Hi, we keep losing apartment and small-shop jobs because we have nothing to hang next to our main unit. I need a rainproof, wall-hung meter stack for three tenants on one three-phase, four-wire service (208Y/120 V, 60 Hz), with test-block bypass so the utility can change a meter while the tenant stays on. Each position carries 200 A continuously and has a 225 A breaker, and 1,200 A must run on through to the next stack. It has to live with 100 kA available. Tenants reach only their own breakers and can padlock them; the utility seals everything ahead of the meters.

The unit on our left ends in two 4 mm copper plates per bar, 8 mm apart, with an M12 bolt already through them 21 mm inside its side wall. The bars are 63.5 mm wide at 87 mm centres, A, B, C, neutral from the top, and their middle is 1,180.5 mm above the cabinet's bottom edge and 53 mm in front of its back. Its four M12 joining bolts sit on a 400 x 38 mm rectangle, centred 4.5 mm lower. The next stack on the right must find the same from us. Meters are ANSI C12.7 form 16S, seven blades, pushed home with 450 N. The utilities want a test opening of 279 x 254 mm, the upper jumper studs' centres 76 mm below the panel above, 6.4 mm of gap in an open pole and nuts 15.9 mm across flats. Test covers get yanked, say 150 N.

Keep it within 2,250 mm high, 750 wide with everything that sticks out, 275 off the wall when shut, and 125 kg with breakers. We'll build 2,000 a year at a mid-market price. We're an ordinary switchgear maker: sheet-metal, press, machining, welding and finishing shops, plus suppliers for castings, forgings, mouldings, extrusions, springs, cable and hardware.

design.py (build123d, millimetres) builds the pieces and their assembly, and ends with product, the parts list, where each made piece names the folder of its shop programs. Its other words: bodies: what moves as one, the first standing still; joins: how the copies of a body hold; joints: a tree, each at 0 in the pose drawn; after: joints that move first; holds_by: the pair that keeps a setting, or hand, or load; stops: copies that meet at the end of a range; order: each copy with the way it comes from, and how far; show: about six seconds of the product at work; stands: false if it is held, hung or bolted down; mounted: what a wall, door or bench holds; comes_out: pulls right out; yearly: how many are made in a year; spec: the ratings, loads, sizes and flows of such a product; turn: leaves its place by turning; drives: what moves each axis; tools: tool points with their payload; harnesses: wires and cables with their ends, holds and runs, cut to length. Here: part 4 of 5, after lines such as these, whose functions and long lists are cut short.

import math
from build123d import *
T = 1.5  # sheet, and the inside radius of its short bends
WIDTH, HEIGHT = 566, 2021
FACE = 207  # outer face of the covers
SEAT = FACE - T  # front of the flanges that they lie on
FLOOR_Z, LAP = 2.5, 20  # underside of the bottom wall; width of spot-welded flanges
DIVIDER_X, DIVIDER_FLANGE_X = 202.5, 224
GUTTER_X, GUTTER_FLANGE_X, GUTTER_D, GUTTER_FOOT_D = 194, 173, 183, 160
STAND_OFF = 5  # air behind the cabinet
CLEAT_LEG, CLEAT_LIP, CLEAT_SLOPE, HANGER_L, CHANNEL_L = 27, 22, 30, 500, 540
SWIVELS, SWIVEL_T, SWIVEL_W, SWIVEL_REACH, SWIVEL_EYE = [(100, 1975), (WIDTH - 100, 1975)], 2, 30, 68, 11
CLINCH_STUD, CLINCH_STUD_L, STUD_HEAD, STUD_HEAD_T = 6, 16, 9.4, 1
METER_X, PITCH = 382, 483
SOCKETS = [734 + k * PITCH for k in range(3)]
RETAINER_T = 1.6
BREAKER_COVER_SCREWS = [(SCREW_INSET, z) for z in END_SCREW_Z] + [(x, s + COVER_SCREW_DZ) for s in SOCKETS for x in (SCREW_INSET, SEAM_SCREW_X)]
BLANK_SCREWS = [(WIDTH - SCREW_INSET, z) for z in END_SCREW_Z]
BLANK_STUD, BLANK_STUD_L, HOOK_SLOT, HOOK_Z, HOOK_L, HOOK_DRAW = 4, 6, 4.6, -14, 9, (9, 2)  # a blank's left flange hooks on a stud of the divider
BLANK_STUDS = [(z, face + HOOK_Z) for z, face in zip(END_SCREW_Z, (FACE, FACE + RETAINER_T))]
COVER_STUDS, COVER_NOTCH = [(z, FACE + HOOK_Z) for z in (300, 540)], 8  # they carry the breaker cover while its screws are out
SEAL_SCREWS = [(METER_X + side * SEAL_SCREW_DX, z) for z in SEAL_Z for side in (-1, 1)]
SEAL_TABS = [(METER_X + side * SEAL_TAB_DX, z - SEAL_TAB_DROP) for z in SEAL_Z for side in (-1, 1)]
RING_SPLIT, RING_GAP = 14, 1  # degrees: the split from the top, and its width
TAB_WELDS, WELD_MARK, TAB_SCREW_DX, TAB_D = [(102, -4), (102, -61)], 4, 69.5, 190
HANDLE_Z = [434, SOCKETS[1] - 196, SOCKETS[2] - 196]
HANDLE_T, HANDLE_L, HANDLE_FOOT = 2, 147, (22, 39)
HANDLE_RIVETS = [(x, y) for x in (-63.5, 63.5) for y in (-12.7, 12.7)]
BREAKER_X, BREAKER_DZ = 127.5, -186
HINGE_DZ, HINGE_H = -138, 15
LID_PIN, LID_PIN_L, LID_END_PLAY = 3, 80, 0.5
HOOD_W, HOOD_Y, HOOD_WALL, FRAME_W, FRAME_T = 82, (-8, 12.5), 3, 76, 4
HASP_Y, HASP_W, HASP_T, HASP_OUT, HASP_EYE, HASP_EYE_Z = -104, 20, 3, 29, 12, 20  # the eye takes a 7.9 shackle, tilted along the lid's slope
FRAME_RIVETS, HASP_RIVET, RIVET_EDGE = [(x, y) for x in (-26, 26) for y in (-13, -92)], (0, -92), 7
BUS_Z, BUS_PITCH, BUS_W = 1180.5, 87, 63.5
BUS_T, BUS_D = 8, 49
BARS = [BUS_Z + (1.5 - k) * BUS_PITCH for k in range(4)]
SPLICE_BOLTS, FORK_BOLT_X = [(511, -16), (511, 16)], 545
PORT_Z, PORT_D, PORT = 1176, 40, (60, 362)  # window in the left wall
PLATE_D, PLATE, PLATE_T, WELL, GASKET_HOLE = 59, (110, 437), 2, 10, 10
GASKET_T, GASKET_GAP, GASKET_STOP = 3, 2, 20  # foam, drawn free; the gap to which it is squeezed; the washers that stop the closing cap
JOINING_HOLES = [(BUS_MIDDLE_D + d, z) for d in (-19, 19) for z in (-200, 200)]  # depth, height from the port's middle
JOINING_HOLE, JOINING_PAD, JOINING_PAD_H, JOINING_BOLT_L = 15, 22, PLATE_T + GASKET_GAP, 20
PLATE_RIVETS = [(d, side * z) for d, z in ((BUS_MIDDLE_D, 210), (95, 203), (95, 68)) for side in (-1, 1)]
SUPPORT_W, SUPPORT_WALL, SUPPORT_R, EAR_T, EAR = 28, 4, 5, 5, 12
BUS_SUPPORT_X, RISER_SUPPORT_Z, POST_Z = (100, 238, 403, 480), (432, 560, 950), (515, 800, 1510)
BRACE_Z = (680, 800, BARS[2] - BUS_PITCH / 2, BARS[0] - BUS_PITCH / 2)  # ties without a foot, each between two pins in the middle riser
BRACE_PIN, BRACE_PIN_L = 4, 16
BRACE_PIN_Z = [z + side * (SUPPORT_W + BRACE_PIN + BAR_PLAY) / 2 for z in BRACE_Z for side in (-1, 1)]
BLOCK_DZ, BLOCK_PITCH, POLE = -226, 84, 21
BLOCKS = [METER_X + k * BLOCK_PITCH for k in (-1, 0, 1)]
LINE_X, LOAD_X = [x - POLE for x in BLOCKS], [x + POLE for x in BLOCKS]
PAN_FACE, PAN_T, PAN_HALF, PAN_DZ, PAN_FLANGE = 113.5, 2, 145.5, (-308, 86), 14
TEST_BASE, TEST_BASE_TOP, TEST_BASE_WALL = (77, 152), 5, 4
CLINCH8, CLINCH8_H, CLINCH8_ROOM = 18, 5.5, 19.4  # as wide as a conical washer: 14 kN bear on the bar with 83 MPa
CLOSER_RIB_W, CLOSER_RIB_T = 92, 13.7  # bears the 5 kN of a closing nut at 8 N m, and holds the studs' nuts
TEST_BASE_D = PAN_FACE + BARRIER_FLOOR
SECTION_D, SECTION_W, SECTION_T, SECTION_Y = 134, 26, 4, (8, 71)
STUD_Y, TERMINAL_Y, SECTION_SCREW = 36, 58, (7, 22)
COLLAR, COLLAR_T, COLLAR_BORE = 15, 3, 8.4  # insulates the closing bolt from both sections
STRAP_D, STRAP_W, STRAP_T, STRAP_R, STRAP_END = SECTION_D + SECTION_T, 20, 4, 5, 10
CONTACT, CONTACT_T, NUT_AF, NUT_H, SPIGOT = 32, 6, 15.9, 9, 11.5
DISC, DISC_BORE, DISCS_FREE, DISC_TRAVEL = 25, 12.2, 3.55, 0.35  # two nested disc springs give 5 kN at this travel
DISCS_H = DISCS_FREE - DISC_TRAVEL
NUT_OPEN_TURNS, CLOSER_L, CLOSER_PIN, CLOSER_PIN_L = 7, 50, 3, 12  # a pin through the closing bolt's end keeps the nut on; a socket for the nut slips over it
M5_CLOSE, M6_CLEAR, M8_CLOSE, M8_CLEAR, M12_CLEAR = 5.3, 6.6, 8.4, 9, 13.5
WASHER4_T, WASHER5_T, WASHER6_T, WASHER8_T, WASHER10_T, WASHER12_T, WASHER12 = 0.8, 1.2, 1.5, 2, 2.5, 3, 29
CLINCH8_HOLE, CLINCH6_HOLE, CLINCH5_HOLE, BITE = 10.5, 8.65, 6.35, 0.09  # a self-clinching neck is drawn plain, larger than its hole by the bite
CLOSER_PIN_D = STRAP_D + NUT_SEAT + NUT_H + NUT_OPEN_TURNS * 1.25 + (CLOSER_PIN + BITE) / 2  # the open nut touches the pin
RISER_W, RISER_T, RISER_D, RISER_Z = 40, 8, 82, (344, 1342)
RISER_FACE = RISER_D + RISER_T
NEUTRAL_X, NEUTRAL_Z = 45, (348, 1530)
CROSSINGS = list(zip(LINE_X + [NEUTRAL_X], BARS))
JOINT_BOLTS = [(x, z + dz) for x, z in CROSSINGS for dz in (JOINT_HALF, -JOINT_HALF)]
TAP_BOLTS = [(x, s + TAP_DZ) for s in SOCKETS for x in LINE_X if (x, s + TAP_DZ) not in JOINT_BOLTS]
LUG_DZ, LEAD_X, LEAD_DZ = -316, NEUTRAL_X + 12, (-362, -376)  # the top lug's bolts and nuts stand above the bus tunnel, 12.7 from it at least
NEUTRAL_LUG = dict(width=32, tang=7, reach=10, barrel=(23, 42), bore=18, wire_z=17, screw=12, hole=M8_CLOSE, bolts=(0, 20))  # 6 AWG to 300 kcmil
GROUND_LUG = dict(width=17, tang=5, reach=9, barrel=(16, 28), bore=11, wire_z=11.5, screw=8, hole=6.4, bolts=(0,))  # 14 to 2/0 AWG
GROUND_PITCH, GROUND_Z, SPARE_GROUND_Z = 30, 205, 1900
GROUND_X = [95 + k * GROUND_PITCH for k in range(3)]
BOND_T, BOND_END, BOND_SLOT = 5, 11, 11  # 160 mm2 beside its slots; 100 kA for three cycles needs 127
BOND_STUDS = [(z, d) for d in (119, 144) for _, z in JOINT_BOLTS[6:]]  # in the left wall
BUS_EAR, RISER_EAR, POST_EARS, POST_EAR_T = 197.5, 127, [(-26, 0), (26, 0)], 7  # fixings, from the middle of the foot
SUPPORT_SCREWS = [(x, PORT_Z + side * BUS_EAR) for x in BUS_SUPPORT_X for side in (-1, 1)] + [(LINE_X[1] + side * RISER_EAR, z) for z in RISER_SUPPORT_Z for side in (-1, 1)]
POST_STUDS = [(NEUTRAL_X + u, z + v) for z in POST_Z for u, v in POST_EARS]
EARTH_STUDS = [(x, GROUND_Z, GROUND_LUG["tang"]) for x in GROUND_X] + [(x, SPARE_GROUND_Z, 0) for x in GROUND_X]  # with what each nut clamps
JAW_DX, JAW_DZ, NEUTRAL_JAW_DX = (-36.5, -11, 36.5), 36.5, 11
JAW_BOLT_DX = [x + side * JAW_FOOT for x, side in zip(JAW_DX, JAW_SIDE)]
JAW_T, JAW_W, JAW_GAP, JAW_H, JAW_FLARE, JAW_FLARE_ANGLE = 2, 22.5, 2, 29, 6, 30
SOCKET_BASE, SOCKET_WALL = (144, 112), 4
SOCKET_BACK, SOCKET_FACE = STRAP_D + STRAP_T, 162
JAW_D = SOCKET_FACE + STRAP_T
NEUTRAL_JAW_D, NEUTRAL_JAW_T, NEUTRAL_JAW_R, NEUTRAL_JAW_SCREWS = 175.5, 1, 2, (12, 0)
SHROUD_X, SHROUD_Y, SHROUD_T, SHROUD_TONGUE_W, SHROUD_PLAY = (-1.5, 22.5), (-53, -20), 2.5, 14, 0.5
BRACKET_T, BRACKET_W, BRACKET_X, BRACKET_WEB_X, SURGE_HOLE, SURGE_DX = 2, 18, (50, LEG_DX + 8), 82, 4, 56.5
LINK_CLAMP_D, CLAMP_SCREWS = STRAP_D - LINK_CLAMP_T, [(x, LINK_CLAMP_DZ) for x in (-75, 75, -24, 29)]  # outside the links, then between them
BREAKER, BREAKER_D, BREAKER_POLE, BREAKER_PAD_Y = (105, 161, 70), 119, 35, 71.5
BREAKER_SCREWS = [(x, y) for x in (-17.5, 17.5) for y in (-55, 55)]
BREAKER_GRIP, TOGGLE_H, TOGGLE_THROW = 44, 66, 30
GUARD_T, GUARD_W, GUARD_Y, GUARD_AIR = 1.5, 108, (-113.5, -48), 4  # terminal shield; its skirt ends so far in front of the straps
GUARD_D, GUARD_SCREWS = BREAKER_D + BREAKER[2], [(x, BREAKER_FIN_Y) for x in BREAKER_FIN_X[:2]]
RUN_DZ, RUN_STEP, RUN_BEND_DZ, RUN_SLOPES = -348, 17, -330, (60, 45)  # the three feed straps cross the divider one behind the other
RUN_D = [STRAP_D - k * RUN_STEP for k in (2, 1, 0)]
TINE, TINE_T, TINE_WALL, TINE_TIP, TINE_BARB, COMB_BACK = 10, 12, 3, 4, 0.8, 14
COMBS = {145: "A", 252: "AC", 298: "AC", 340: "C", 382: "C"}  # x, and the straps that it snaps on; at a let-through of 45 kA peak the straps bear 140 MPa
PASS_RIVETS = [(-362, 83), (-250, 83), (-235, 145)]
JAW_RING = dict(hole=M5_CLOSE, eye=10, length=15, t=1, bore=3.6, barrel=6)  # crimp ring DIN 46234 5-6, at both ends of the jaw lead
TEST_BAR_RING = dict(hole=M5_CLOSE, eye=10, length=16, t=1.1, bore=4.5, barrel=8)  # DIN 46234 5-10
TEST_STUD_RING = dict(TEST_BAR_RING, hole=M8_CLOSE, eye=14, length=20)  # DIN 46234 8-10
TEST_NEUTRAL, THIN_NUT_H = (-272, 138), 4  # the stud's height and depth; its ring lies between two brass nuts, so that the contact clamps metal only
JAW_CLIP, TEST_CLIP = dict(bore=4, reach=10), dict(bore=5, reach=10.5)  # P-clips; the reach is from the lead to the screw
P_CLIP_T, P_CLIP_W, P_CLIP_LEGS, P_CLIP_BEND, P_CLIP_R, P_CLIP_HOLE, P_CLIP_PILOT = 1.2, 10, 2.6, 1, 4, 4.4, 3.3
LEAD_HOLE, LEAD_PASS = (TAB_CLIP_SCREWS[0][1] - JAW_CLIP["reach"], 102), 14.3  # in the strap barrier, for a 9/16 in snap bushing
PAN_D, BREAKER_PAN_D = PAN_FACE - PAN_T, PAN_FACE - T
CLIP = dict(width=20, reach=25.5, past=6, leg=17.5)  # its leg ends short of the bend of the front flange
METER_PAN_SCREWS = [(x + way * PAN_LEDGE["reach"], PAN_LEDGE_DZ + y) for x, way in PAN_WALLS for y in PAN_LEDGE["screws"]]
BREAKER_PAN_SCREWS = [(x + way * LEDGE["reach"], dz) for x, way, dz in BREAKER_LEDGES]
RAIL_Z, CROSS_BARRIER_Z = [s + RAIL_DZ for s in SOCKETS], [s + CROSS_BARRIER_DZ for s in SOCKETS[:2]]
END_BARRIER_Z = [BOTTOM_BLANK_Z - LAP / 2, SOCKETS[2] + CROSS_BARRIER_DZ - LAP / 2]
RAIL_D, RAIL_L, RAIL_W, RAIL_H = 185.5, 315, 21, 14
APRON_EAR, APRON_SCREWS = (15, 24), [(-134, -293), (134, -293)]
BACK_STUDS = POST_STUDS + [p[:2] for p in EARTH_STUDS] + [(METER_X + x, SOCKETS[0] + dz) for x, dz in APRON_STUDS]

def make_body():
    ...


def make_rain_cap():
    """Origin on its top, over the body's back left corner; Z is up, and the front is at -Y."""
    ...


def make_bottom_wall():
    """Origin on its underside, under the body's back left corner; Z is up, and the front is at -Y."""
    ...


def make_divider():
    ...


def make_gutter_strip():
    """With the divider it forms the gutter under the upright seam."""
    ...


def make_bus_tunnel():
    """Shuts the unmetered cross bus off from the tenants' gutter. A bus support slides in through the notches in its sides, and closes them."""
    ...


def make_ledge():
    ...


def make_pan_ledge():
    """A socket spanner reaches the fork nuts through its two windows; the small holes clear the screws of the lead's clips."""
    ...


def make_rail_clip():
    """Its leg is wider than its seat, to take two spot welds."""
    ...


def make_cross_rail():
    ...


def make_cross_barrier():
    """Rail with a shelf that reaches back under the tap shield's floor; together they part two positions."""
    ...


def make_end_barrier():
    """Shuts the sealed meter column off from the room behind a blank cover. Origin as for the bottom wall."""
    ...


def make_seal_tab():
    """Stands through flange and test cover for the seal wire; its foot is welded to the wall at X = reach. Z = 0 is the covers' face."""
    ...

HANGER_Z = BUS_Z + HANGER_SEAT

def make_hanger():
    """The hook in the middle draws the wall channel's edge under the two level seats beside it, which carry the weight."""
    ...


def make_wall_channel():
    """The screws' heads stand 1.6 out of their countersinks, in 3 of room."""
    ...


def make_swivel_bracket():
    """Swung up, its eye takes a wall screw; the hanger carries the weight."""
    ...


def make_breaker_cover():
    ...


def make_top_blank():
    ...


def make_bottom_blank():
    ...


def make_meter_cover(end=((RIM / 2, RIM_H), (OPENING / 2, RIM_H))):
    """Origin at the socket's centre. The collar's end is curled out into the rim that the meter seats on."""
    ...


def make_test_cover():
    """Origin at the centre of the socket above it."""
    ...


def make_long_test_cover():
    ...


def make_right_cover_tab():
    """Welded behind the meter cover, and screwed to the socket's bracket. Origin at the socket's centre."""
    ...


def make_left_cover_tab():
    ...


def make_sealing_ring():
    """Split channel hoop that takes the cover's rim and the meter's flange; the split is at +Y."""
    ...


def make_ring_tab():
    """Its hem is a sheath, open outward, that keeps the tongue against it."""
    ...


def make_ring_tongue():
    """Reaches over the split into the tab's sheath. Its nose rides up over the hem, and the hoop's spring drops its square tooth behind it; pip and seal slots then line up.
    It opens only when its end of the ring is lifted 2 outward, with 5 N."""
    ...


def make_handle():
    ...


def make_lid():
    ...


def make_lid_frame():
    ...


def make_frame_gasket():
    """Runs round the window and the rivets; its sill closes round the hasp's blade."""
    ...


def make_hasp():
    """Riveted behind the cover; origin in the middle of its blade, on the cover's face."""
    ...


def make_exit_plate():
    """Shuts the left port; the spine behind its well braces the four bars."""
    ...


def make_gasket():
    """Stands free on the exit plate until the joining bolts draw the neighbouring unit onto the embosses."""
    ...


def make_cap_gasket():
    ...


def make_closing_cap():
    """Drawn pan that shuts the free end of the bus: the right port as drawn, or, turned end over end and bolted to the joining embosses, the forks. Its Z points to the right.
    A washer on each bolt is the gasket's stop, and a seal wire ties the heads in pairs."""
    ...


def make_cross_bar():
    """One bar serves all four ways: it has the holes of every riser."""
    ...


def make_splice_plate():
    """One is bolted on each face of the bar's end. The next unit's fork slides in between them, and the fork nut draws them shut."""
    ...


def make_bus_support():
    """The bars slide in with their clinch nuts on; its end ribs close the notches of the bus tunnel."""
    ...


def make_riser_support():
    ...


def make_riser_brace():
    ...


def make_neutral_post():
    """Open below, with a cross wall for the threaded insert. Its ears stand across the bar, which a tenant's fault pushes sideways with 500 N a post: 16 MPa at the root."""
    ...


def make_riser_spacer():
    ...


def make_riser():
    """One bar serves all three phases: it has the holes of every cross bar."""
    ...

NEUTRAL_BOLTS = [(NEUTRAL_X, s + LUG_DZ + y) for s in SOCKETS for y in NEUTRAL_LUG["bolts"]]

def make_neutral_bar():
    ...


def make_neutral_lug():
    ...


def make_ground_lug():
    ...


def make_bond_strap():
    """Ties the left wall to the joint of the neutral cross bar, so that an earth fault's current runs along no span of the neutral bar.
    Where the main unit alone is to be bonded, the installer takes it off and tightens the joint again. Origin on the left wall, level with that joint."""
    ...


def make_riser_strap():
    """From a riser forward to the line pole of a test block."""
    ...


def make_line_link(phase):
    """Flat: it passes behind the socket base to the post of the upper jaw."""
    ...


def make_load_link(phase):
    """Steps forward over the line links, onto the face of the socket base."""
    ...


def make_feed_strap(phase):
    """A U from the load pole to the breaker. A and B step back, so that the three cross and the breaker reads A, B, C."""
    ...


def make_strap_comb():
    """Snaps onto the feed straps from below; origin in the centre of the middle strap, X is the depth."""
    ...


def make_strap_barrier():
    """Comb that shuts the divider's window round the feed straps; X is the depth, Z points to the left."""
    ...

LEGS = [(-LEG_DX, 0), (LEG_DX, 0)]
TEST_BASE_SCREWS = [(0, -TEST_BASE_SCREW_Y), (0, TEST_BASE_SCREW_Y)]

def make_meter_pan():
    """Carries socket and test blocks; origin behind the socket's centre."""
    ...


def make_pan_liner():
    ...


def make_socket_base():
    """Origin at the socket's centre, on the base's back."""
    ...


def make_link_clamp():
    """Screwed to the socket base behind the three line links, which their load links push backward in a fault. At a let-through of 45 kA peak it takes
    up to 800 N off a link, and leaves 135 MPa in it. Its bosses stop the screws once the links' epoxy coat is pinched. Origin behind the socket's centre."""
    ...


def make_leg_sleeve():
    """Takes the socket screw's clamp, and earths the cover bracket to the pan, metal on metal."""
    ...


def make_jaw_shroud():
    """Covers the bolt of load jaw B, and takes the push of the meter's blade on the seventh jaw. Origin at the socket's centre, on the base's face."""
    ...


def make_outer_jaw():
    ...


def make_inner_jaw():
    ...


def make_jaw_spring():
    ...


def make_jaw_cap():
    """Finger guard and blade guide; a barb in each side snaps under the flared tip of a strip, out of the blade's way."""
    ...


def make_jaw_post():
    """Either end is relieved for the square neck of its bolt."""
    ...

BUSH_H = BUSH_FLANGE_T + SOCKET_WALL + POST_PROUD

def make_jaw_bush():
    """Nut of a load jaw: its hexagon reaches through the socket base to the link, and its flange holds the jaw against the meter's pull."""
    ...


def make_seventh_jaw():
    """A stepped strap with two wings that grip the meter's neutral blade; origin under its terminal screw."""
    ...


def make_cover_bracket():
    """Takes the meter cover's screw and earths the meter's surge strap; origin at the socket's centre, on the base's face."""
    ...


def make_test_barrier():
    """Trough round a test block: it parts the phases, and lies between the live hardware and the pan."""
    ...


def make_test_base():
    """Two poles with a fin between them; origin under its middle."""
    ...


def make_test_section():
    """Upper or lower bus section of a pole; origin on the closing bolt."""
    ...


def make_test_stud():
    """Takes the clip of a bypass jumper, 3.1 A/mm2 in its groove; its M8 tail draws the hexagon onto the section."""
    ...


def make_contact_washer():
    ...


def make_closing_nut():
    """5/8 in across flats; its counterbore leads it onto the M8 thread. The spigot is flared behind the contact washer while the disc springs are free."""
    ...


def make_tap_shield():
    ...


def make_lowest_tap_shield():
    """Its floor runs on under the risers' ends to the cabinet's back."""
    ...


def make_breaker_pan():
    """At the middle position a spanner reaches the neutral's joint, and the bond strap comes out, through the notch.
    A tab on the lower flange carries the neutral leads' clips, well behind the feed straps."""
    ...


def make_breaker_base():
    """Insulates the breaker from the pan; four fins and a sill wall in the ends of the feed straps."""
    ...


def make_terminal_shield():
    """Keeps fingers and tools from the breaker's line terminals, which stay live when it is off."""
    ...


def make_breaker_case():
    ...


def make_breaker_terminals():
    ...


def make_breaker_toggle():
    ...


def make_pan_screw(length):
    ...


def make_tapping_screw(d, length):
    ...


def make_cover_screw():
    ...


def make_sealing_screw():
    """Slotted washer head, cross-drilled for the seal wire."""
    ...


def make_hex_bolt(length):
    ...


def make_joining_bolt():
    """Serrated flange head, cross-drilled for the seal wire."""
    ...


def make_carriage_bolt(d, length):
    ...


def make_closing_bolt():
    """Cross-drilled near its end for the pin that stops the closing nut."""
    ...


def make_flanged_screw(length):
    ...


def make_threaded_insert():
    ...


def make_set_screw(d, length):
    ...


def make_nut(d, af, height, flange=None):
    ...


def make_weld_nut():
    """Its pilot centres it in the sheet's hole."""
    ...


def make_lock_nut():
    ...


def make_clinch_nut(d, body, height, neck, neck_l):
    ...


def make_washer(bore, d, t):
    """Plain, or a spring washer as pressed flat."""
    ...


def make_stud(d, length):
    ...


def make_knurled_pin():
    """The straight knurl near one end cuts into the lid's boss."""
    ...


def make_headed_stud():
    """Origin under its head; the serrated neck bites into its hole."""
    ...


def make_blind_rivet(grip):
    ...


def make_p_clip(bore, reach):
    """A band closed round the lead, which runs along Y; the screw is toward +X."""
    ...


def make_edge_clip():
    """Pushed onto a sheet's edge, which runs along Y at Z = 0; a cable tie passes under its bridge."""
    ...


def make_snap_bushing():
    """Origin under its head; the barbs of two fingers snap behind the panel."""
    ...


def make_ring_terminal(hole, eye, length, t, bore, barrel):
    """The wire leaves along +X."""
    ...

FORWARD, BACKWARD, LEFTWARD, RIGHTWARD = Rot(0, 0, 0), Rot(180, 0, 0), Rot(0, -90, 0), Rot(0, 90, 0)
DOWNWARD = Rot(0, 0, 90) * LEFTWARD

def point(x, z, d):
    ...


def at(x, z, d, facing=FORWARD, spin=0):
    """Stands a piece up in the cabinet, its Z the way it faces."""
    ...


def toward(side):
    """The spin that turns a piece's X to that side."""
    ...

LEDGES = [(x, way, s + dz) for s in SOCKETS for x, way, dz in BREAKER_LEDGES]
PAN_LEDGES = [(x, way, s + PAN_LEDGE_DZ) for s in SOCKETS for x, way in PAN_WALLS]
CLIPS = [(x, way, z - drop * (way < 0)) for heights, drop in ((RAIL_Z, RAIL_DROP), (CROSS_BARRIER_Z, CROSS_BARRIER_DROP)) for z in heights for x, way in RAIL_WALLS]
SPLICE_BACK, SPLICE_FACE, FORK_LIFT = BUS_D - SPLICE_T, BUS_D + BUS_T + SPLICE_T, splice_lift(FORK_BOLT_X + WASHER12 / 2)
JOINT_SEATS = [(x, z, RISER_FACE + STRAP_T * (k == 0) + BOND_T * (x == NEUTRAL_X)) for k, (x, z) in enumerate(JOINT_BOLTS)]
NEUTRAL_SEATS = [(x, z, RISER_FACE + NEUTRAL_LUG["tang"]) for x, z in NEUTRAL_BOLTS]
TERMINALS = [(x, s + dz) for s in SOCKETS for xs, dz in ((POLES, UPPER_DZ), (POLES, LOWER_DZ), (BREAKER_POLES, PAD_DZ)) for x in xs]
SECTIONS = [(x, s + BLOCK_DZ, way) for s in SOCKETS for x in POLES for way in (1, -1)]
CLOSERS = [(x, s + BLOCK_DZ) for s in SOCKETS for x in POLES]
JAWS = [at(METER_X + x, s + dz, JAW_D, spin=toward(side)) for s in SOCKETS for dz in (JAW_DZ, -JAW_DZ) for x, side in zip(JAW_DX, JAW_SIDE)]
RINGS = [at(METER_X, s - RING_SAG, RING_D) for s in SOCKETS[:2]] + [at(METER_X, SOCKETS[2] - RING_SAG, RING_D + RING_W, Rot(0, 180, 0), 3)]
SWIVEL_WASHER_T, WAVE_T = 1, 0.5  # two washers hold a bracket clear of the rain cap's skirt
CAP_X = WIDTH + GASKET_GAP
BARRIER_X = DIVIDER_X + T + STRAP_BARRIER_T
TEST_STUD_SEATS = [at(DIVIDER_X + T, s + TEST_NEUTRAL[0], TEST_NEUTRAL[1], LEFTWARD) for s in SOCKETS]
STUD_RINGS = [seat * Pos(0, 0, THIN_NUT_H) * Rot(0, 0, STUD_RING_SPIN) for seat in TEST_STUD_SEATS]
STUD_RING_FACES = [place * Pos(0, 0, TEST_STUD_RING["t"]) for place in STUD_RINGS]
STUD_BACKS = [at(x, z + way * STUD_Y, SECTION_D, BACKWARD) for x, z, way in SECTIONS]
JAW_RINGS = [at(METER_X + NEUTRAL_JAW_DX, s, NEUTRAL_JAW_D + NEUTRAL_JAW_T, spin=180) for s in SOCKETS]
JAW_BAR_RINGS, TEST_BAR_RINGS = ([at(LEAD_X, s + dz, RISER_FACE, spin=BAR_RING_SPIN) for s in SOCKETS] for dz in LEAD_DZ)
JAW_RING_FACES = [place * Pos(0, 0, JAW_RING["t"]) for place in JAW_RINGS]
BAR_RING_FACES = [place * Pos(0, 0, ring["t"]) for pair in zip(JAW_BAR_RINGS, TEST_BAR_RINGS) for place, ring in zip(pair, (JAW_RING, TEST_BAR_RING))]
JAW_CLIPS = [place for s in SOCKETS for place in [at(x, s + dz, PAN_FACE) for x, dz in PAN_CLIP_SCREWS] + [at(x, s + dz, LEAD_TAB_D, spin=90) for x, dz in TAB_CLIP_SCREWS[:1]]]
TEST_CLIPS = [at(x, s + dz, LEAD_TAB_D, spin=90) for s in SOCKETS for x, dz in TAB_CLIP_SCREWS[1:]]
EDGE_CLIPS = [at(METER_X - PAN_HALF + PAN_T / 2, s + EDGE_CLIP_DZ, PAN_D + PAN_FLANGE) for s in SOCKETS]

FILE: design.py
def lug_screw(x, z, d, lug):
    return at(x, z - lug["reach"] - lug["barrel"][0] / 2, d + lug["barrel"][1] + 1)


if __name__ == "__main__":
    ledge, rail_clip, cross_rail, seal_tab, swivel_bracket = make_ledge(), make_rail_clip(), make_cross_rail(), make_seal_tab(), make_swivel_bracket()
    meter_cover, test_cover, left_tab, right_tab, handle = make_meter_cover(), make_test_cover(), make_left_cover_tab(), make_right_cover_tab(), make_handle()
    ring, ring_tab, ring_tongue = make_sealing_ring(), make_ring_tab(), make_ring_tongue()
    lid, lid_frame, hasp, frame_gasket = make_lid(), make_lid_frame(), make_hasp(), make_frame_gasket()
    cross_bar, splice_plate, riser, riser_spacer, tap = make_cross_bar(), make_splice_plate(), make_riser(), make_riser_spacer(), make_riser_strap()
    bus_support, riser_support, neutral_post = make_bus_support(), make_riser_support(), make_neutral_post()
    riser_brace, strap_comb, link_clamp, upper_tap_shield = make_riser_brace(), make_strap_comb(), make_link_clamp(), make_tap_shield()
    pan_ledge, cross_barrier, end_barrier = make_pan_ledge(), make_cross_barrier(), make_end_barrier()
    neutral_lug, ground_lug, strap_barrier = make_neutral_lug(), make_ground_lug(), make_strap_barrier()
    line_links, load_links, feed_straps = ([make(phase) for phase in range(3)] for make in (make_line_link, make_load_link, make_feed_strap))
    meter_pan, pan_liner, socket_base, cover_bracket = make_meter_pan(), make_pan_liner(), make_socket_base(), make_cover_bracket()
    outer_jaw, inner_jaw, jaw_spring, jaw_cap = make_outer_jaw(), make_inner_jaw(), make_jaw_spring(), make_jaw_cap()
    jaw_post, jaw_bush, jaw_shroud, seventh_jaw, leg_sleeve = make_jaw_post(), make_jaw_bush(), make_jaw_shroud(), make_seventh_jaw(), make_leg_sleeve()
    test_barrier, test_base, test_section, test_stud = make_test_barrier(), make_test_base(), make_test_section(), make_test_stud()
    contact_washer, closing_nut = make_contact_washer(), make_closing_nut()
    closing_bolt, closing_pin = make_closing_bolt(), make_stud(CLOSER_PIN + BITE, CLOSER_PIN_L)
    breaker_pan, breaker_base, terminal_shield = make_breaker_pan(), make_breaker_base(), make_terminal_shield()
    breaker_case, breaker_terminals, breaker_toggle = make_breaker_case(), make_breaker_terminals(), make_breaker_toggle()
    pan_screw = {length: make_pan_screw(length) for length in (8, 16, 55)}
    flanged_screw = {length: make_flanged_screw(length) for length in (10, 16, 20)}
    hex_bolt = {length: make_hex_bolt(length) for length in (16, 20, 25, 55)}
    carriage_bolt = {size: make_carriage_bolt(*size) for size in ((6, 40), (10, 30), (12, 35))}
    tapping_screw = {size: make_tapping_screw(*size) for size in ((4.2, 9.5), (4.2, 13), (4.8, 13), (4.8, 32))}
    joining_bolt, weld_nut, cap_nut = make_joining_bolt(), make_weld_nut(), make_nut(12, 18, 12, 26)
    cover_screw, sealing_screw, set_screw12, set_screw8 = make_cover_screw(), make_sealing_screw(), make_set_screw(12, 30), make_set_screw(8, 20)
    nut5, nut10, flange_nut, lock_nut = make_nut(5, 8, 4.7), make_nut(10, 16, 8.4), make_nut(6, 10, 6, 14.2), make_lock_nut()
    nut6, nut8, nut12, threaded_insert = make_nut(6, 10, 5.2), make_nut(8, 13, 6.8), make_nut(12, 18, 10.8), make_threaded_insert()
    clinch5, clinch6, clinch8 = make_clinch_nut(5, 8.7, 2, 6.4, 0.9), make_clinch_nut(6, 11, 4, 8.7, 0.9), make_clinch_nut(8, CLINCH8, CLINCH8_H, CLINCH8_HOLE + BITE, 1.4)
    washer6, washer8, washer10 = make_washer(6.4, 14, WASHER6_T), make_washer(8.4, 18, WASHER8_T), make_washer(10.5, 23, WASHER10_T)
    washer12, disc_springs, bolt_collar = make_washer(13, WASHER12, WASHER12_T), make_washer(DISC_BORE, DISC, DISCS_H), make_washer(COLLAR_BORE, COLLAR, COLLAR_T)
    swivel_washer, wave_washer, cap_washer = make_washer(6.4, 12, SWIVEL_WASHER_T), make_washer(6.4, 12, WAVE_T), make_washer(13, GASKET_STOP, GASKET_GAP)
    clinch_stud, blank_stud, lid_pin = make_stud(CLINCH_STUD, CLINCH_STUD_L), make_stud(BLANK_STUD, BLANK_STUD_L), make_knurled_pin()
    rivet, long_rivet, hasp_rivet = make_blind_rivet(3.5), make_blind_rivet(5.5), make_blind_rivet(8.5)
    headed_stud, brace_pin = make_headed_stud(), make_stud(BRACE_PIN + BITE, BRACE_PIN_L)
    jaw_ring, test_bar_ring, test_stud_ring = (make_ring_terminal(**sizes) for sizes in (JAW_RING, TEST_BAR_RING, TEST_STUD_RING))
    jaw_clip, test_clip, edge_clip, snap_bushing = make_p_clip(**JAW_CLIP), make_p_clip(**TEST_CLIP), make_edge_clip(), make_snap_bushing()
    washer4, washer5, thin_nut = make_washer(4.3, 9, WASHER4_T), make_washer(M5_CLOSE, 11, WASHER5_T), make_nut(8, 13, THIN_NUT_H)

    assembly = Compound(children=[
        at(0, 0, 0) * make_body(),  # Body-1
        Location((0, 0, HEIGHT)) * make_rain_cap(),  # Rain cap-1
        Location((0, 0, FLOOR_Z)) * make_bottom_wall(),  # Bottom wall-1
        at(0, 0, 0) * make_divider(),  # Divider-1
        at(0, 0, 0) * make_gutter_strip(),  # Gutter strip-1
        at(0, PORT_Z, 0) * make_bus_tunnel(),  # Bus tunnel-1
        *[Location((0, 0, z)) * end_barrier for z in END_BARRIER_Z],  # End barrier
        *[at(x, z, BREAKER_PAN_D, spin=toward(way)) * ledge for x, way, z in LEDGES],  # Ledge
        *[at(x, z, PAN_D, spin=toward(way)) * pan_ledge for x, way, z in PAN_LEDGES],  # Pan ledge
        *[at(x, z, RAIL_D, spin=toward(way)) * rail_clip for x, way, z in CLIPS],  # Rail clip
        *[at(METER_X, z, RAIL_D) * cross_rail for z in RAIL_Z],  # Cross rail
        *[at(METER_X, z, RAIL_D) * cross_barrier for z in CROSS_BARRIER_Z],  # Cross barrier
        *[at(x + way * CLIP["reach"], z, RAIL_D + T) * pan_screw[8] for x, way, z in CLIPS],  # Rail screw
        *[at(x, z, FACE, spin=toward(x - METER_X)) * seal_tab for x, z in SEAL_TABS],  # Seal tab
        *[at(DIVIDER_X + T, z, d, LEFTWARD) * blank_stud for z, d in BLANK_STUDS],  # Blank stud
        *[at(GUTTER_X - T, z, d, RIGHTWARD) * blank_stud for z, d in COVER_STUDS],  # Cover stud
        *[at(x, z, 0) * clinch_stud for x, z in BACK_STUDS],  # Back stud
        *[at(0, z, d, RIGHTWARD) * clinch_stud for z, d in BOND_STUDS],  # Bond stud
        *[at(T - JOINING_PAD_H, PORT_Z + z, d, RIGHTWARD) * weld_nut for d, z in JOINING_HOLES],  # Joining nut
        at(WIDTH / 2, HANGER_Z, 0) * make_hanger(),  # Hanger-1
        at(WIDTH / 2, BUS_Z - CLEAT_LEG, 0) * make_wall_channel(),  # Wall channel-1
        *[at(x, z, STUD_HEAD_T - STAND_OFF) * swivel_bracket for x, z in SWIVELS],  # Swivel bracket
        *[at(x, z, STUD_HEAD_T - STAND_OFF) * headed_stud for x, z in SWIVELS],  # Swivel stud
        *[at(x, z, -n * SWIVEL_WASHER_T) * swivel_washer for x, z in SWIVELS for n in (2, 1)],  # Swivel washer
        *[at(x, z, T) * wave_washer for x, z in SWIVELS],  # Wave washer
        *[at(x, z, T + WAVE_T) * lock_nut for x, z in SWIVELS],  # Swivel nut

        at(0, 0, FACE) * make_breaker_cover(),  # Breaker cover-1
        at(0, 0, FACE) * make_bottom_blank(),  # Bottom blank-1
        at(0, 0, FACE + RETAINER_T) * make_top_blank(),  # Top blank-1
        at(*BLANK_SCREWS[1], SEAT) * make_washer(5, 12, RETAINER_T),  # Screw retainer-1
        *[at(x, z, FACE) * cover_screw for x, z in BREAKER_COVER_SCREWS + BLANK_SCREWS[:1]],  # Cover screw
        at(*BLANK_SCREWS[1], FACE + RETAINER_T) * cover_screw,  # Cover screw-10
        *[at(METER_X, s, FACE) * meter_cover for s in SOCKETS],  # Meter cover
        *[at(METER_X, s, FACE) * left_tab for s in SOCKETS],  # Left cover tab
        *[at(METER_X, s, FACE) * right_tab for s in SOCKETS],  # Right cover tab
        *[at(METER_X + side * TAB_SCREW_DX, s, TAB_D + T) * sealing_screw for s in SOCKETS for side in (-1, 1)],  # Meter cover screw
        *[place * Rot(0, 0, RING_SPLIT) * ring for place in RINGS],  # Sealing ring
        *[place * ring_tab for place in RINGS],  # Ring tab
        *[place * ring_tongue for place in RINGS],  # Ring tongue

        at(METER_X, SOCKETS[0], FACE) * make_long_test_cover(),  # Long test cover-1
        *[at(METER_X, s, FACE) * test_cover for s in SOCKETS[1:]],  # Test cover
        *[at(METER_X, z, FACE) * handle for z in HANDLE_Z],  # Handle
        *[at(METER_X + x, z + y, FACE + HANDLE_T) * rivet for z in HANDLE_Z for x, y in HANDLE_RIVETS],  # Handle rivet
        *[at(x, z, FACE) * sealing_screw for x, z in SEAL_SCREWS],  # Sealing screw
        *[at(BREAKER_X, s + HINGE_DZ, FACE + HINGE_H) * lid_frame for s in SOCKETS],  # Lid frame
        *[at(BREAKER_X, s + HINGE_DZ, FACE + HINGE_H) * lid for s in SOCKETS],  # Lid
        *[at(BREAKER_X - LID_PIN_L / 2, s + HINGE_DZ, FACE + HINGE_H, RIGHTWARD) * lid_pin for s in SOCKETS],  # Lid pin
        *[at(BREAKER_X, s + HINGE_DZ, FACE + GASKET_GAP - GASKET_T) * frame_gasket for s in SOCKETS],  # Frame gasket
        *[at(BREAKER_X, s + HINGE_DZ + HASP_Y, FACE) * hasp for s in SOCKETS],  # Hasp
        *[at(BREAKER_X + x, s + HINGE_DZ + y, FACE + FRAME_T) * long_rivet for s in SOCKETS for x, y in FRAME_RIVETS],  # Frame rivet
        *[at(BREAKER_X, s + HINGE_DZ + HASP_RIVET[1], FACE + FRAME_T) * hasp_rivet for s in SOCKETS],  # Hasp rivet

        at(0, PORT_Z, 0, LEFTWARD) * make_exit_plate(),  # Exit plate-1
        *[at(-PLATE_T, PORT_Z + z, d, LEFTWARD) * rivet for d, z in PLATE_RIVETS],  # Plate rivet
        at(-PLATE_T, PORT_Z, 0, LEFTWARD) * make_gasket(),  # Gasket-1
        at(CAP_X, PORT_Z, 0, RIGHTWARD, 180) * make_closing_cap(),  # Closing cap-1
        at(CAP_X, PORT_Z, 0, LEFTWARD) * make_cap_gasket(),  # Cap gasket-1
        *[at(CAP_X + T, PORT_Z + z, d, RIGHTWARD, 90) * joining_bolt for d, z in JOINING_HOLES],  # Joining bolt
        *[at(CAP_X, PORT_Z + z, d, LEFTWARD) * cap_washer for d, z in JOINING_HOLES],  # Cap washer
        *[at(WIDTH - T, PORT_Z + z, d, LEFTWARD) * cap_nut for d, z in JOINING_HOLES],  # Cap nut
        *[at(x, BUS_Z, 0, LEFTWARD) * bus_support for x in BUS_SUPPORT_X],  # Bus support
        *[at(LINE_X[1], z, 0, DOWNWARD) * riser_support for z in RISER_SUPPORT_Z],  # Riser support
        *[at(x, z, 0, BACKWARD) * clinch6 for x, z in SUPPORT_SCREWS],  # Support clinch nut
        *[at(x, z, T + EAR_T) * flanged_screw[10] for x, z in SUPPORT_SCREWS],  # Support screw
        *[at(NEUTRAL_X, z, T) * neutral_post for z in POST_Z],  # Neutral post
        *[at(x, z, T + POST_EAR_T) * flange_nut for x, z in POST_STUDS],  # Support nut
        *[at(NEUTRAL_X, z, RISER_D) * threaded_insert for z in POST_Z],  # Post insert
        *[at(0, z, BUS_D) * cross_bar for z in BARS],  # Cross bar
        *[at(x, z, BUS_D, BACKWARD) * clinch8 for x, z in JOINT_BOLTS],  # Bus clinch nut
        *[at(0, z, d, facing) * splice_plate for z in BARS for d, facing in ((BUS_D, BACKWARD), (BUS_D + BUS_T, FORWARD))],  # Splice plate
        *[at(x, z + y, SPLICE_BACK, BACKWARD) * carriage_bolt[10, 30] for z in BARS for x, y in SPLICE_BOLTS],  # Splice bolt
        *[at(x, z + y, SPLICE_FACE) * washer10 for z in BARS for x, y in SPLICE_BOLTS],  # Splice washer
        *[at(x, z + y, SPLICE_FACE + WASHER10_T) * nut10 for z in BARS for x, y in SPLICE_BOLTS],  # Splice nut
        *[at(FORK_BOLT_X, z, SPLICE_BACK - FORK_LIFT, BACKWARD) * carriage_bolt[12, 35] for z in BARS],  # Fork bolt
        *[at(FORK_BOLT_X, z, SPLICE_FACE + FORK_LIFT) * washer12 for z in BARS],  # Fork washer
        *[at(FORK_BOLT_X, z, SPLICE_FACE + FORK_LIFT + WASHER12_T) * nut12 for z in BARS],  # Fork nut
        *[at(x, z, BUS_D + BUS_T) * riser_spacer for x, z in CROSSINGS],  # Riser spacer
        *[at(x, 0, RISER_D) * riser for x in LINE_X],  # Riser
        at(NEUTRAL_X, 0, RISER_D) * make_neutral_bar(),  # Neutral bar-1
        *[at(x, z, RISER_D, BACKWARD) * clinch8 for x, z in TAP_BOLTS + NEUTRAL_BOLTS],  # Riser clinch nut
        *[at(LINE_X[1], z, 0, DOWNWARD) * riser_brace for z in BRACE_Z],  # Riser brace
        *[at(LINE_X[1], z, RISER_D + (RISER_T - BRACE_PIN_L) / 2) * brace_pin for z in BRACE_PIN_Z],  # Brace pin
        *[at(NEUTRAL_X, z, RISER_FACE) * washer6 for z in POST_Z],  # Post washer
        *[at(NEUTRAL_X, z, RISER_FACE + WASHER6_T) * flanged_screw[20] for z in POST_Z],  # Post screw
        *[at(x, z, d) * washer8 for x, z, d in JOINT_SEATS],  # Joint washer
        *[at(x, z, d + WASHER8_T) * hex_bolt[55] for x, z, d in JOINT_SEATS],  # Joint bolt
        *[at(NEUTRAL_X, s + LUG_DZ, RISER_FACE) * neutral_lug for s in SOCKETS],  # Neutral lug
        *[lug_screw(NEUTRAL_X, s + LUG_DZ, RISER_FACE, NEUTRAL_LUG) * set_screw12 for s in SOCKETS],  # Neutral lug screw
        at(0, BARS[3], 0) * make_bond_strap(),  # Bond strap-1
        *[at(T + BOND_T, z, d, RIGHTWARD) * washer6 for z, d in BOND_STUDS],  # Bond washer
        *[at(T + BOND_T + WASHER6_T, z, d, RIGHTWARD) * nut6 for z, d in BOND_STUDS],  # Bond nut
        *[at(x, z, d) * washer8 for x, z, d in NEUTRAL_SEATS],  # Neutral washer
        *[at(x, z, d + WASHER8_T) * hex_bolt[25] for x, z, d in NEUTRAL_SEATS],  # Neutral bolt
        *[at(x, GROUND_Z, T) * ground_lug for x in GROUND_X],  # Ground lug
        *[lug_screw(x, GROUND_Z, T, GROUND_LUG) * set_screw8 for x in GROUND_X],  # Ground lug screw
        *[at(x, z, T + t) * flange_nut for x, z, t in EARTH_STUDS],  # Earth nut

        *[at(METER_X, s, PAN_D) * meter_pan for s in SOCKETS],  # Meter pan
        *[at(x, s + dz, PAN_FACE) * pan_screw[8] for s in SOCKETS for x, dz in METER_PAN_SCREWS],  # Meter pan screw
        *[at(METER_X + x, s, PAN_D, BACKWARD) * clinch5 for s in SOCKETS for x, _ in LEGS],  # Socket clinch nut
        *[at(METER_X, s, PAN_FACE) * pan_liner for s in SOCKETS],  # Pan liner
        *[at(METER_X, s, SOCKET_BACK) * socket_base for s in SOCKETS],  # Socket base
        *[at(METER_X + x, s, PAN_FACE) * leg_sleeve for s in SOCKETS for x, _ in LEGS],  # Leg sleeve
        *[at(METER_X, s, SOCKET_FACE, spin=toward(x)) * cover_bracket for s in SOCKETS for x, _ in LEGS],  # Cover bracket
        *[at(METER_X + x, s, SOCKET_FACE + BRACKET_T) * pan_screw[55] for s in SOCKETS for x, _ in LEGS],  # Socket screw
        *[place * outer_jaw for place in JAWS],  # Outer jaw
        *[place * inner_jaw for place in JAWS],  # Inner jaw
        *[place * jaw_spring for place in JAWS],  # Jaw spring
        *[place * jaw_cap for place in JAWS],  # Jaw cap
        *[at(METER_X + x, s + JAW_DZ, SOCKET_BACK) * jaw_post for s in SOCKETS for x in JAW_BOLT_DX],  # Jaw post
        *[at(METER_X + x, s + JAW_DZ, STRAP_D, BACKWARD) * carriage_bolt[6, 40] for s in SOCKETS for x in JAW_BOLT_DX],  # Line jaw bolt
        *[at(METER_X + x, s - JAW_DZ, SOCKET_FACE - BUSH_H) * jaw_bush for s in SOCKETS for x in JAW_BOLT_DX],  # Jaw bush
        *[at(METER_X + x, s - JAW_DZ, JAW_D + 2 * JAW_T + WASHER6_T) * flanged_screw[16] for s in SOCKETS for x in JAW_BOLT_DX],  # Load jaw bolt
        *[at(METER_X + x, s + dz, JAW_D + 2 * JAW_T) * washer6 for s in SOCKETS for dz in (JAW_DZ, -JAW_DZ) for x in JAW_BOLT_DX],  # Jaw washer
        *[at(METER_X + x, s + JAW_DZ, JAW_D + 2 * JAW_T + WASHER6_T) * nut6 for s in SOCKETS for x in JAW_BOLT_DX],  # Jaw nut
        *[at(METER_X, s, SOCKET_FACE) * jaw_shroud for s in SOCKETS],  # Jaw shroud
        *[at(METER_X + NEUTRAL_JAW_DX, s, NEUTRAL_JAW_D) * seventh_jaw for s in SOCKETS],  # Seventh jaw
        *[at(METER_X + NEUTRAL_JAW_DX, s + y, NEUTRAL_JAW_D + NEUTRAL_JAW_T + (JAW_RING["t"] + WASHER5_T) * (y == 0)) * pan_screw[16] for s in SOCKETS for y in NEUTRAL_JAW_SCREWS],  # Seventh jaw screw
        *[at(METER_X + NEUTRAL_JAW_DX, s + y, NEUTRAL_JAW_D - SHROUD_T - SOCKET_WALL, BACKWARD, 90) * nut5 for s in SOCKETS for y in NEUTRAL_JAW_SCREWS],  # Seventh jaw nut
        *[at(METER_X, s, 0) * line_links[0] for s in SOCKETS],  # Line link A
        *[at(METER_X, s, 0) * line_links[1] for s in SOCKETS],  # Line link B
        *[at(METER_X, s, 0) * line_links[2] for s in SOCKETS],  # Line link C
        *[at(METER_X, s, LINK_CLAMP_D) * link_clamp for s in SOCKETS],  # Link clamp
        *[at(METER_X + x, s + dz, LINK_CLAMP_D, BACKWARD) * tapping_screw[4.8, 32] for s in SOCKETS for x, dz in CLAMP_SCREWS],  # Link clamp screw
        *[at(METER_X, s, 0) * load_links[0] for s in SOCKETS],  # Load link A
        *[at(METER_X, s, 0) * load_links[1] for s in SOCKETS],  # Load link B
        *[at(METER_X, s, 0) * load_links[2] for s in SOCKETS],  # Load link C
        *[at(x, s + BLOCK_DZ, PAN_FACE) * test_barrier for s in SOCKETS for x in BLOCKS],  # Test barrier
        *[at(x, s + BLOCK_DZ, TEST_BASE_D) * test_base for s in SOCKETS for x in BLOCKS],  # Test base
        *[at(x, s + BLOCK_DZ + y, TEST_BASE_D + TEST_BASE_WALL) * tapping_screw[4.8, 13] for s in SOCKETS for x in BLOCKS for _, y in TEST_BASE_SCREWS],  # Test base screw
        *[at(x, z, SECTION_D, spin=toward(way)) * test_section for x, z, way in SECTIONS],  # Test section
        *[at(x + way * SECTION_SCREW[0], z + way * SECTION_SCREW[1], STRAP_D) * tapping_screw[4.2, 13] for x, z, way in SECTIONS],  # Section screw
        *[at(x, z + way * TERMINAL_Y, SECTION_D, BACKWARD) * clinch8 for x, z, way in SECTIONS],  # Section clinch nut
        *[at(x, z + way * STUD_Y, STRAP_D) * test_stud for x, z, way in SECTIONS],  # Test stud
        *[at(BARRIER_X, s + TEST_NEUTRAL[0], TEST_NEUTRAL[1], RIGHTWARD) * test_stud for s in SOCKETS],  # Test stud
        *[place * washer8 for place in STUD_BACKS + STUD_RING_FACES],  # Stud washer
        *[place * Pos(0, 0, WASHER8_T) * nut8 for place in STUD_BACKS],  # Stud nut
        *[at(x, z, SECTION_D - CLOSER_RIB_T, BACKWARD) * closing_bolt for x, z in CLOSERS],  # Closing bolt
        *[at(x, z, SECTION_D) * bolt_collar for x, z in CLOSERS],  # Bolt collar
        *[at(x, z, STRAP_D) * contact_washer for x, z in CLOSERS],  # Contact washer
        *[at(x, z, STRAP_D + CONTACT_T) * disc_springs for x, z in CLOSERS],  # Disc spring pair
        *[at(x, z, STRAP_D) * closing_nut for x, z in CLOSERS],  # Closing nut
        *[at(x, z + CLOSER_PIN_L / 2, CLOSER_PIN_D, DOWNWARD) * closing_pin for x, z in CLOSERS],  # Closing pin
        *[at(x, z, STRAP_D + STRAP_T) * washer8 for x, z in TERMINALS],  # Terminal washer
        *[at(x, z, STRAP_D + STRAP_T + WASHER8_T) * hex_bolt[16] for x, z in TERMINALS],  # Terminal bolt

        *[at(x, s, 0) * tap for s in SOCKETS for x in LINE_X],  # Riser strap
        *[at(x, z, RISER_FACE + STRAP_T) * washer8 for x, z in TAP_BOLTS],  # Strap washer
        *[at(x, z, RISER_FACE + STRAP_T + WASHER8_T) * hex_bolt[20] for x, z in TAP_BOLTS],  # Strap bolt
        *[at(0, s, 0) * feed_straps[0] for s in SOCKETS],  # Feed strap A
        *[at(0, s, 0) * feed_straps[1] for s in SOCKETS],  # Feed strap B
        *[at(0, s, 0) * feed_straps[2] for s in SOCKETS],  # Feed strap C
        *[at(x + TINE_T / 2, s + RUN_DZ, RUN_D[1] + STRAP_T / 2, LEFTWARD) * strap_comb for s in SOCKETS for x in COMBS],  # Strap comb
        *[at(BARRIER_X, s, 0, LEFTWARD) * strap_barrier for s in SOCKETS],  # Strap barrier
        *[at(DIVIDER_X, s + dz, d, LEFTWARD) * long_rivet for s in SOCKETS for dz, d in PASS_RIVETS],  # Barrier rivet
        *[at(BREAKER_X, s + BREAKER_DZ, BREAKER_PAN_D) * breaker_pan for s in SOCKETS],  # Breaker pan
        *[at(x, s + dz, PAN_FACE) * pan_screw[8] for s in SOCKETS for x, dz in BREAKER_PAN_SCREWS],  # Breaker pan screw
        *[at(BREAKER_X + x, s + BREAKER_DZ + y, BREAKER_PAN_D, BACKWARD) * clinch5 for s in SOCKETS for x, y in BREAKER_SCREWS],  # Breaker clinch nut
        *[at(BREAKER_X, s + BREAKER_DZ, PAN_FACE) * breaker_base for s in SOCKETS],  # Breaker base
        *[at(BREAKER_X, s + BREAKER_DZ, BREAKER_D) * breaker_case for s in SOCKETS],  # Breaker case
        *[at(BREAKER_X, s + BREAKER_DZ, BREAKER_D) * breaker_terminals for s in SOCKETS],  # Breaker terminals
        *[at(BREAKER_X, s + BREAKER_DZ, BREAKER_D + TOGGLE_H, Rot(-TOGGLE_THROW / 2, 0, 0)) * breaker_toggle for s in SOCKETS],  # Breaker toggle
        *[at(BREAKER_X + x, s + BREAKER_DZ + y, BREAKER_D + BREAKER_GRIP) * pan_screw[55] for s in SOCKETS for x, y in BREAKER_SCREWS],  # Breaker screw
        *[at(BREAKER_X, s + BREAKER_DZ, GUARD_D) * terminal_shield for s in SOCKETS],  # Terminal shield
        *[at(BREAKER_X + x, s + BREAKER_DZ + y, GUARD_D + GUARD_T) * tapping_screw[4.2, 13] for s in SOCKETS for x, y in GUARD_SCREWS],  # Shield screw
        at(METER_X, SOCKETS[0], 0) * make_lowest_tap_shield(),  # Lowest tap shield-1
        *[at(METER_X, s, 0) * upper_tap_shield for s in SOCKETS[1:]],  # Tap shield
        *[at(METER_X + x, s + dz, PAN_FACE + GUARD_T) * tapping_screw[4.2, 9.5] for s in SOCKETS for x, dz in APRON_SCREWS],  # Tap shield screw

        *[place * jaw_ring for place in JAW_RINGS],  # Jaw lead terminal
        *[place * jaw_ring for place in JAW_BAR_RINGS],  # Neutral lead terminal
        *[place * test_stud_ring for place in STUD_RINGS],  # Test lead terminal
        *[place * test_bar_ring for place in TEST_BAR_RINGS],  # Test lead bar terminal
        *[place * washer5 for place in BAR_RING_FACES + JAW_RING_FACES],  # Lead washer
        *[place * Pos(0, 0, WASHER5_T) * pan_screw[16] for place in BAR_RING_FACES],  # Terminal screw
        *[place * thin_nut for seat, face in zip(TEST_STUD_SEATS, STUD_RING_FACES) for place in (seat, face * Pos(0, 0, WASHER8_T))],  # Test lead nut
        *[place * Pos(-JAW_CLIP["reach"], 0, 0) * jaw_clip for place in JAW_CLIPS],  # Lead clip
        *[place * Pos(-TEST_CLIP["reach"], 0, 0) * test_clip for place in TEST_CLIPS],  # Test lead clip
        *[place * Pos(0, 0, P_CLIP_LEGS) * washer4 for place in JAW_CLIPS + TEST_CLIPS],  # Lead clip washer
        *[place * Pos(0, 0, P_CLIP_LEGS + WASHER4_T) * tapping_screw[4.2, 9.5] for place in JAW_CLIPS + TEST_CLIPS],  # Lead clip screw
        *[place * edge_clip for place in EDGE_CLIPS],  # Edge clip
        *[at(BARRIER_X, s + LEAD_HOLE[0], LEAD_HOLE[1], RIGHTWARD) * snap_bushing for s in SOCKETS],  # Lead bushing
    ])


# ================================================================ Product

def made(material, finish, *names, **more):
    return {name: {"folder": name.lower().replace(" ", "_"), "material": material, "finish": finish, **more} for name in names}


def bought(what, *names, **more):
    return {name: {"bought": what, "finish": "zinc steel", **more} for name in names}


def thread(male, d, pitch, z0, z1, x=0, y=0):
    return [{"male": male, "d": d, "pitch": pitch, "from": [x, y, z0], "to": [x, y, z1]}]


def carriage(d, pitch, length, threaded, grams, *names, standard="DIN 603"):
    return bought(f"carriage bolt M{d} x {length}, {standard}, class 8.8, zinc plated", *names, material="zinc steel", grams=grams, threads=thread(True, d, pitch, -length, threaded - length))


def flanged(length, grams, *names):
    return bought(f"flanged button-head screw M6 x {length}, class 10.9, zinc plated, ISO 7380-2", *names, material="zinc steel", grams=grams, threads=thread(True, 6, 1, 0, -length))


def some(name, count, k=0):
    """The copies in the k-th run of so many."""
    return [f"{name}-{k * count + n + 1}" for n in range(count)]


def one(name, k=0):
    return f"{name}-{k + 1}"


OUT, BEHIND, LEFT, RIGHT, ABOVE, BELOW = [0, -1, 0], [0, 1, 0], [-1, 0, 0], [1, 0, 0], [0, 0, 1], [0, 0, -1]
CLEAR_OUT = 260


def put(copies, way=OUT, travel=CLEAR_OUT):
    return {"put": [copies] if isinstance(copies, str) else copies, "from": way, "travel": travel}


def steer(copies, *moves, **more):
    """Moves (x, height, depth) from its place outward; the last is out of the front."""
    return {"put": [copies] if isinstance(copies, str) else copies, "path": [point(*move) for move in (*moves, (0, 0, CLEAR_OUT))], **more}


def group(name, first, *steps):
    return {"group": name, "steps": [{"put": [first]}, *steps]}


def wall_of(x):
    return "Divider-1" if abs(x - DIVIDER_X) <= T else "Body-1"


THREE = range(3)
GREY, GALVANISED, STRUCTURAL, COPPER = "#70787e paint", "galvanised steel DX51D", "structural steel S355", "copper ETP"
TEST_COVERS = ["Long test cover-1", "Test cover-1", "Test cover-2"]
TEST_COVER_SWING, TEST_COVER_ARM, TEST_COVER_LIFT = 15, 80, 600
UNSCREWED = 36 * 360  # a sealing screw, out of its thread and clear of the cover
WALL_ANGLES = [("Ledge", LEDGES), ("Pan ledge", PAN_LEDGES), ("Rail clip", CLIPS)]
BAR_OF_NUT = [one("Riser", LINE_X.index(x)) for x, _ in TAP_BOLTS] + ["Neutral bar-1"] * len(NEUTRAL_BOLTS)

def cabinet_steps():
    steps = [{"put": ["Body-1"]}, steer(some("Joining nut", 4), (40, 0, 0)), put(some("Bond stud", 4), LEFT), steer("Bus tunnel-1", (60, 0, 0)),
             group("divider", "Divider-1", put(some("Blank stud", 2), RIGHT), put("Gutter strip-1", LEFT), put(some("Cover stud", 2), LEFT)), put("@divider"),
             put("End barrier-1", BELOW), put("End barrier-2", ABOVE),
             put("Bottom wall-1", BELOW), put("Rain cap-1", ABOVE), put("Hanger-1", BEHIND),
             put(some("Back stud", len(BACK_STUDS)) + some("Support clinch nut", len(SUPPORT_SCREWS)), BEHIND)]
    for k, side in enumerate((1, -1)):
        steps += [steer([one(name, n) for n, place in enumerate(places) if place[1] == side], (35 * side, 0, 0)) for name, places in WALL_ANGLES]
        steps += [steer(some("Seal tab", 6)[k::2], (0, 0, -20), (35 * side, 0, 0))]
    for k in range(2):
        steps += [group(f"swivel {k + 1}", one("Swivel bracket", k), put(one("Swivel stud", k), BEHIND), *map(put, some("Swivel washer", 2, k))), put(f"@swivel {k + 1}", BEHIND)]
    return steps + [put(some("Wave washer", 2)), put(some("Swivel nut", 2))]
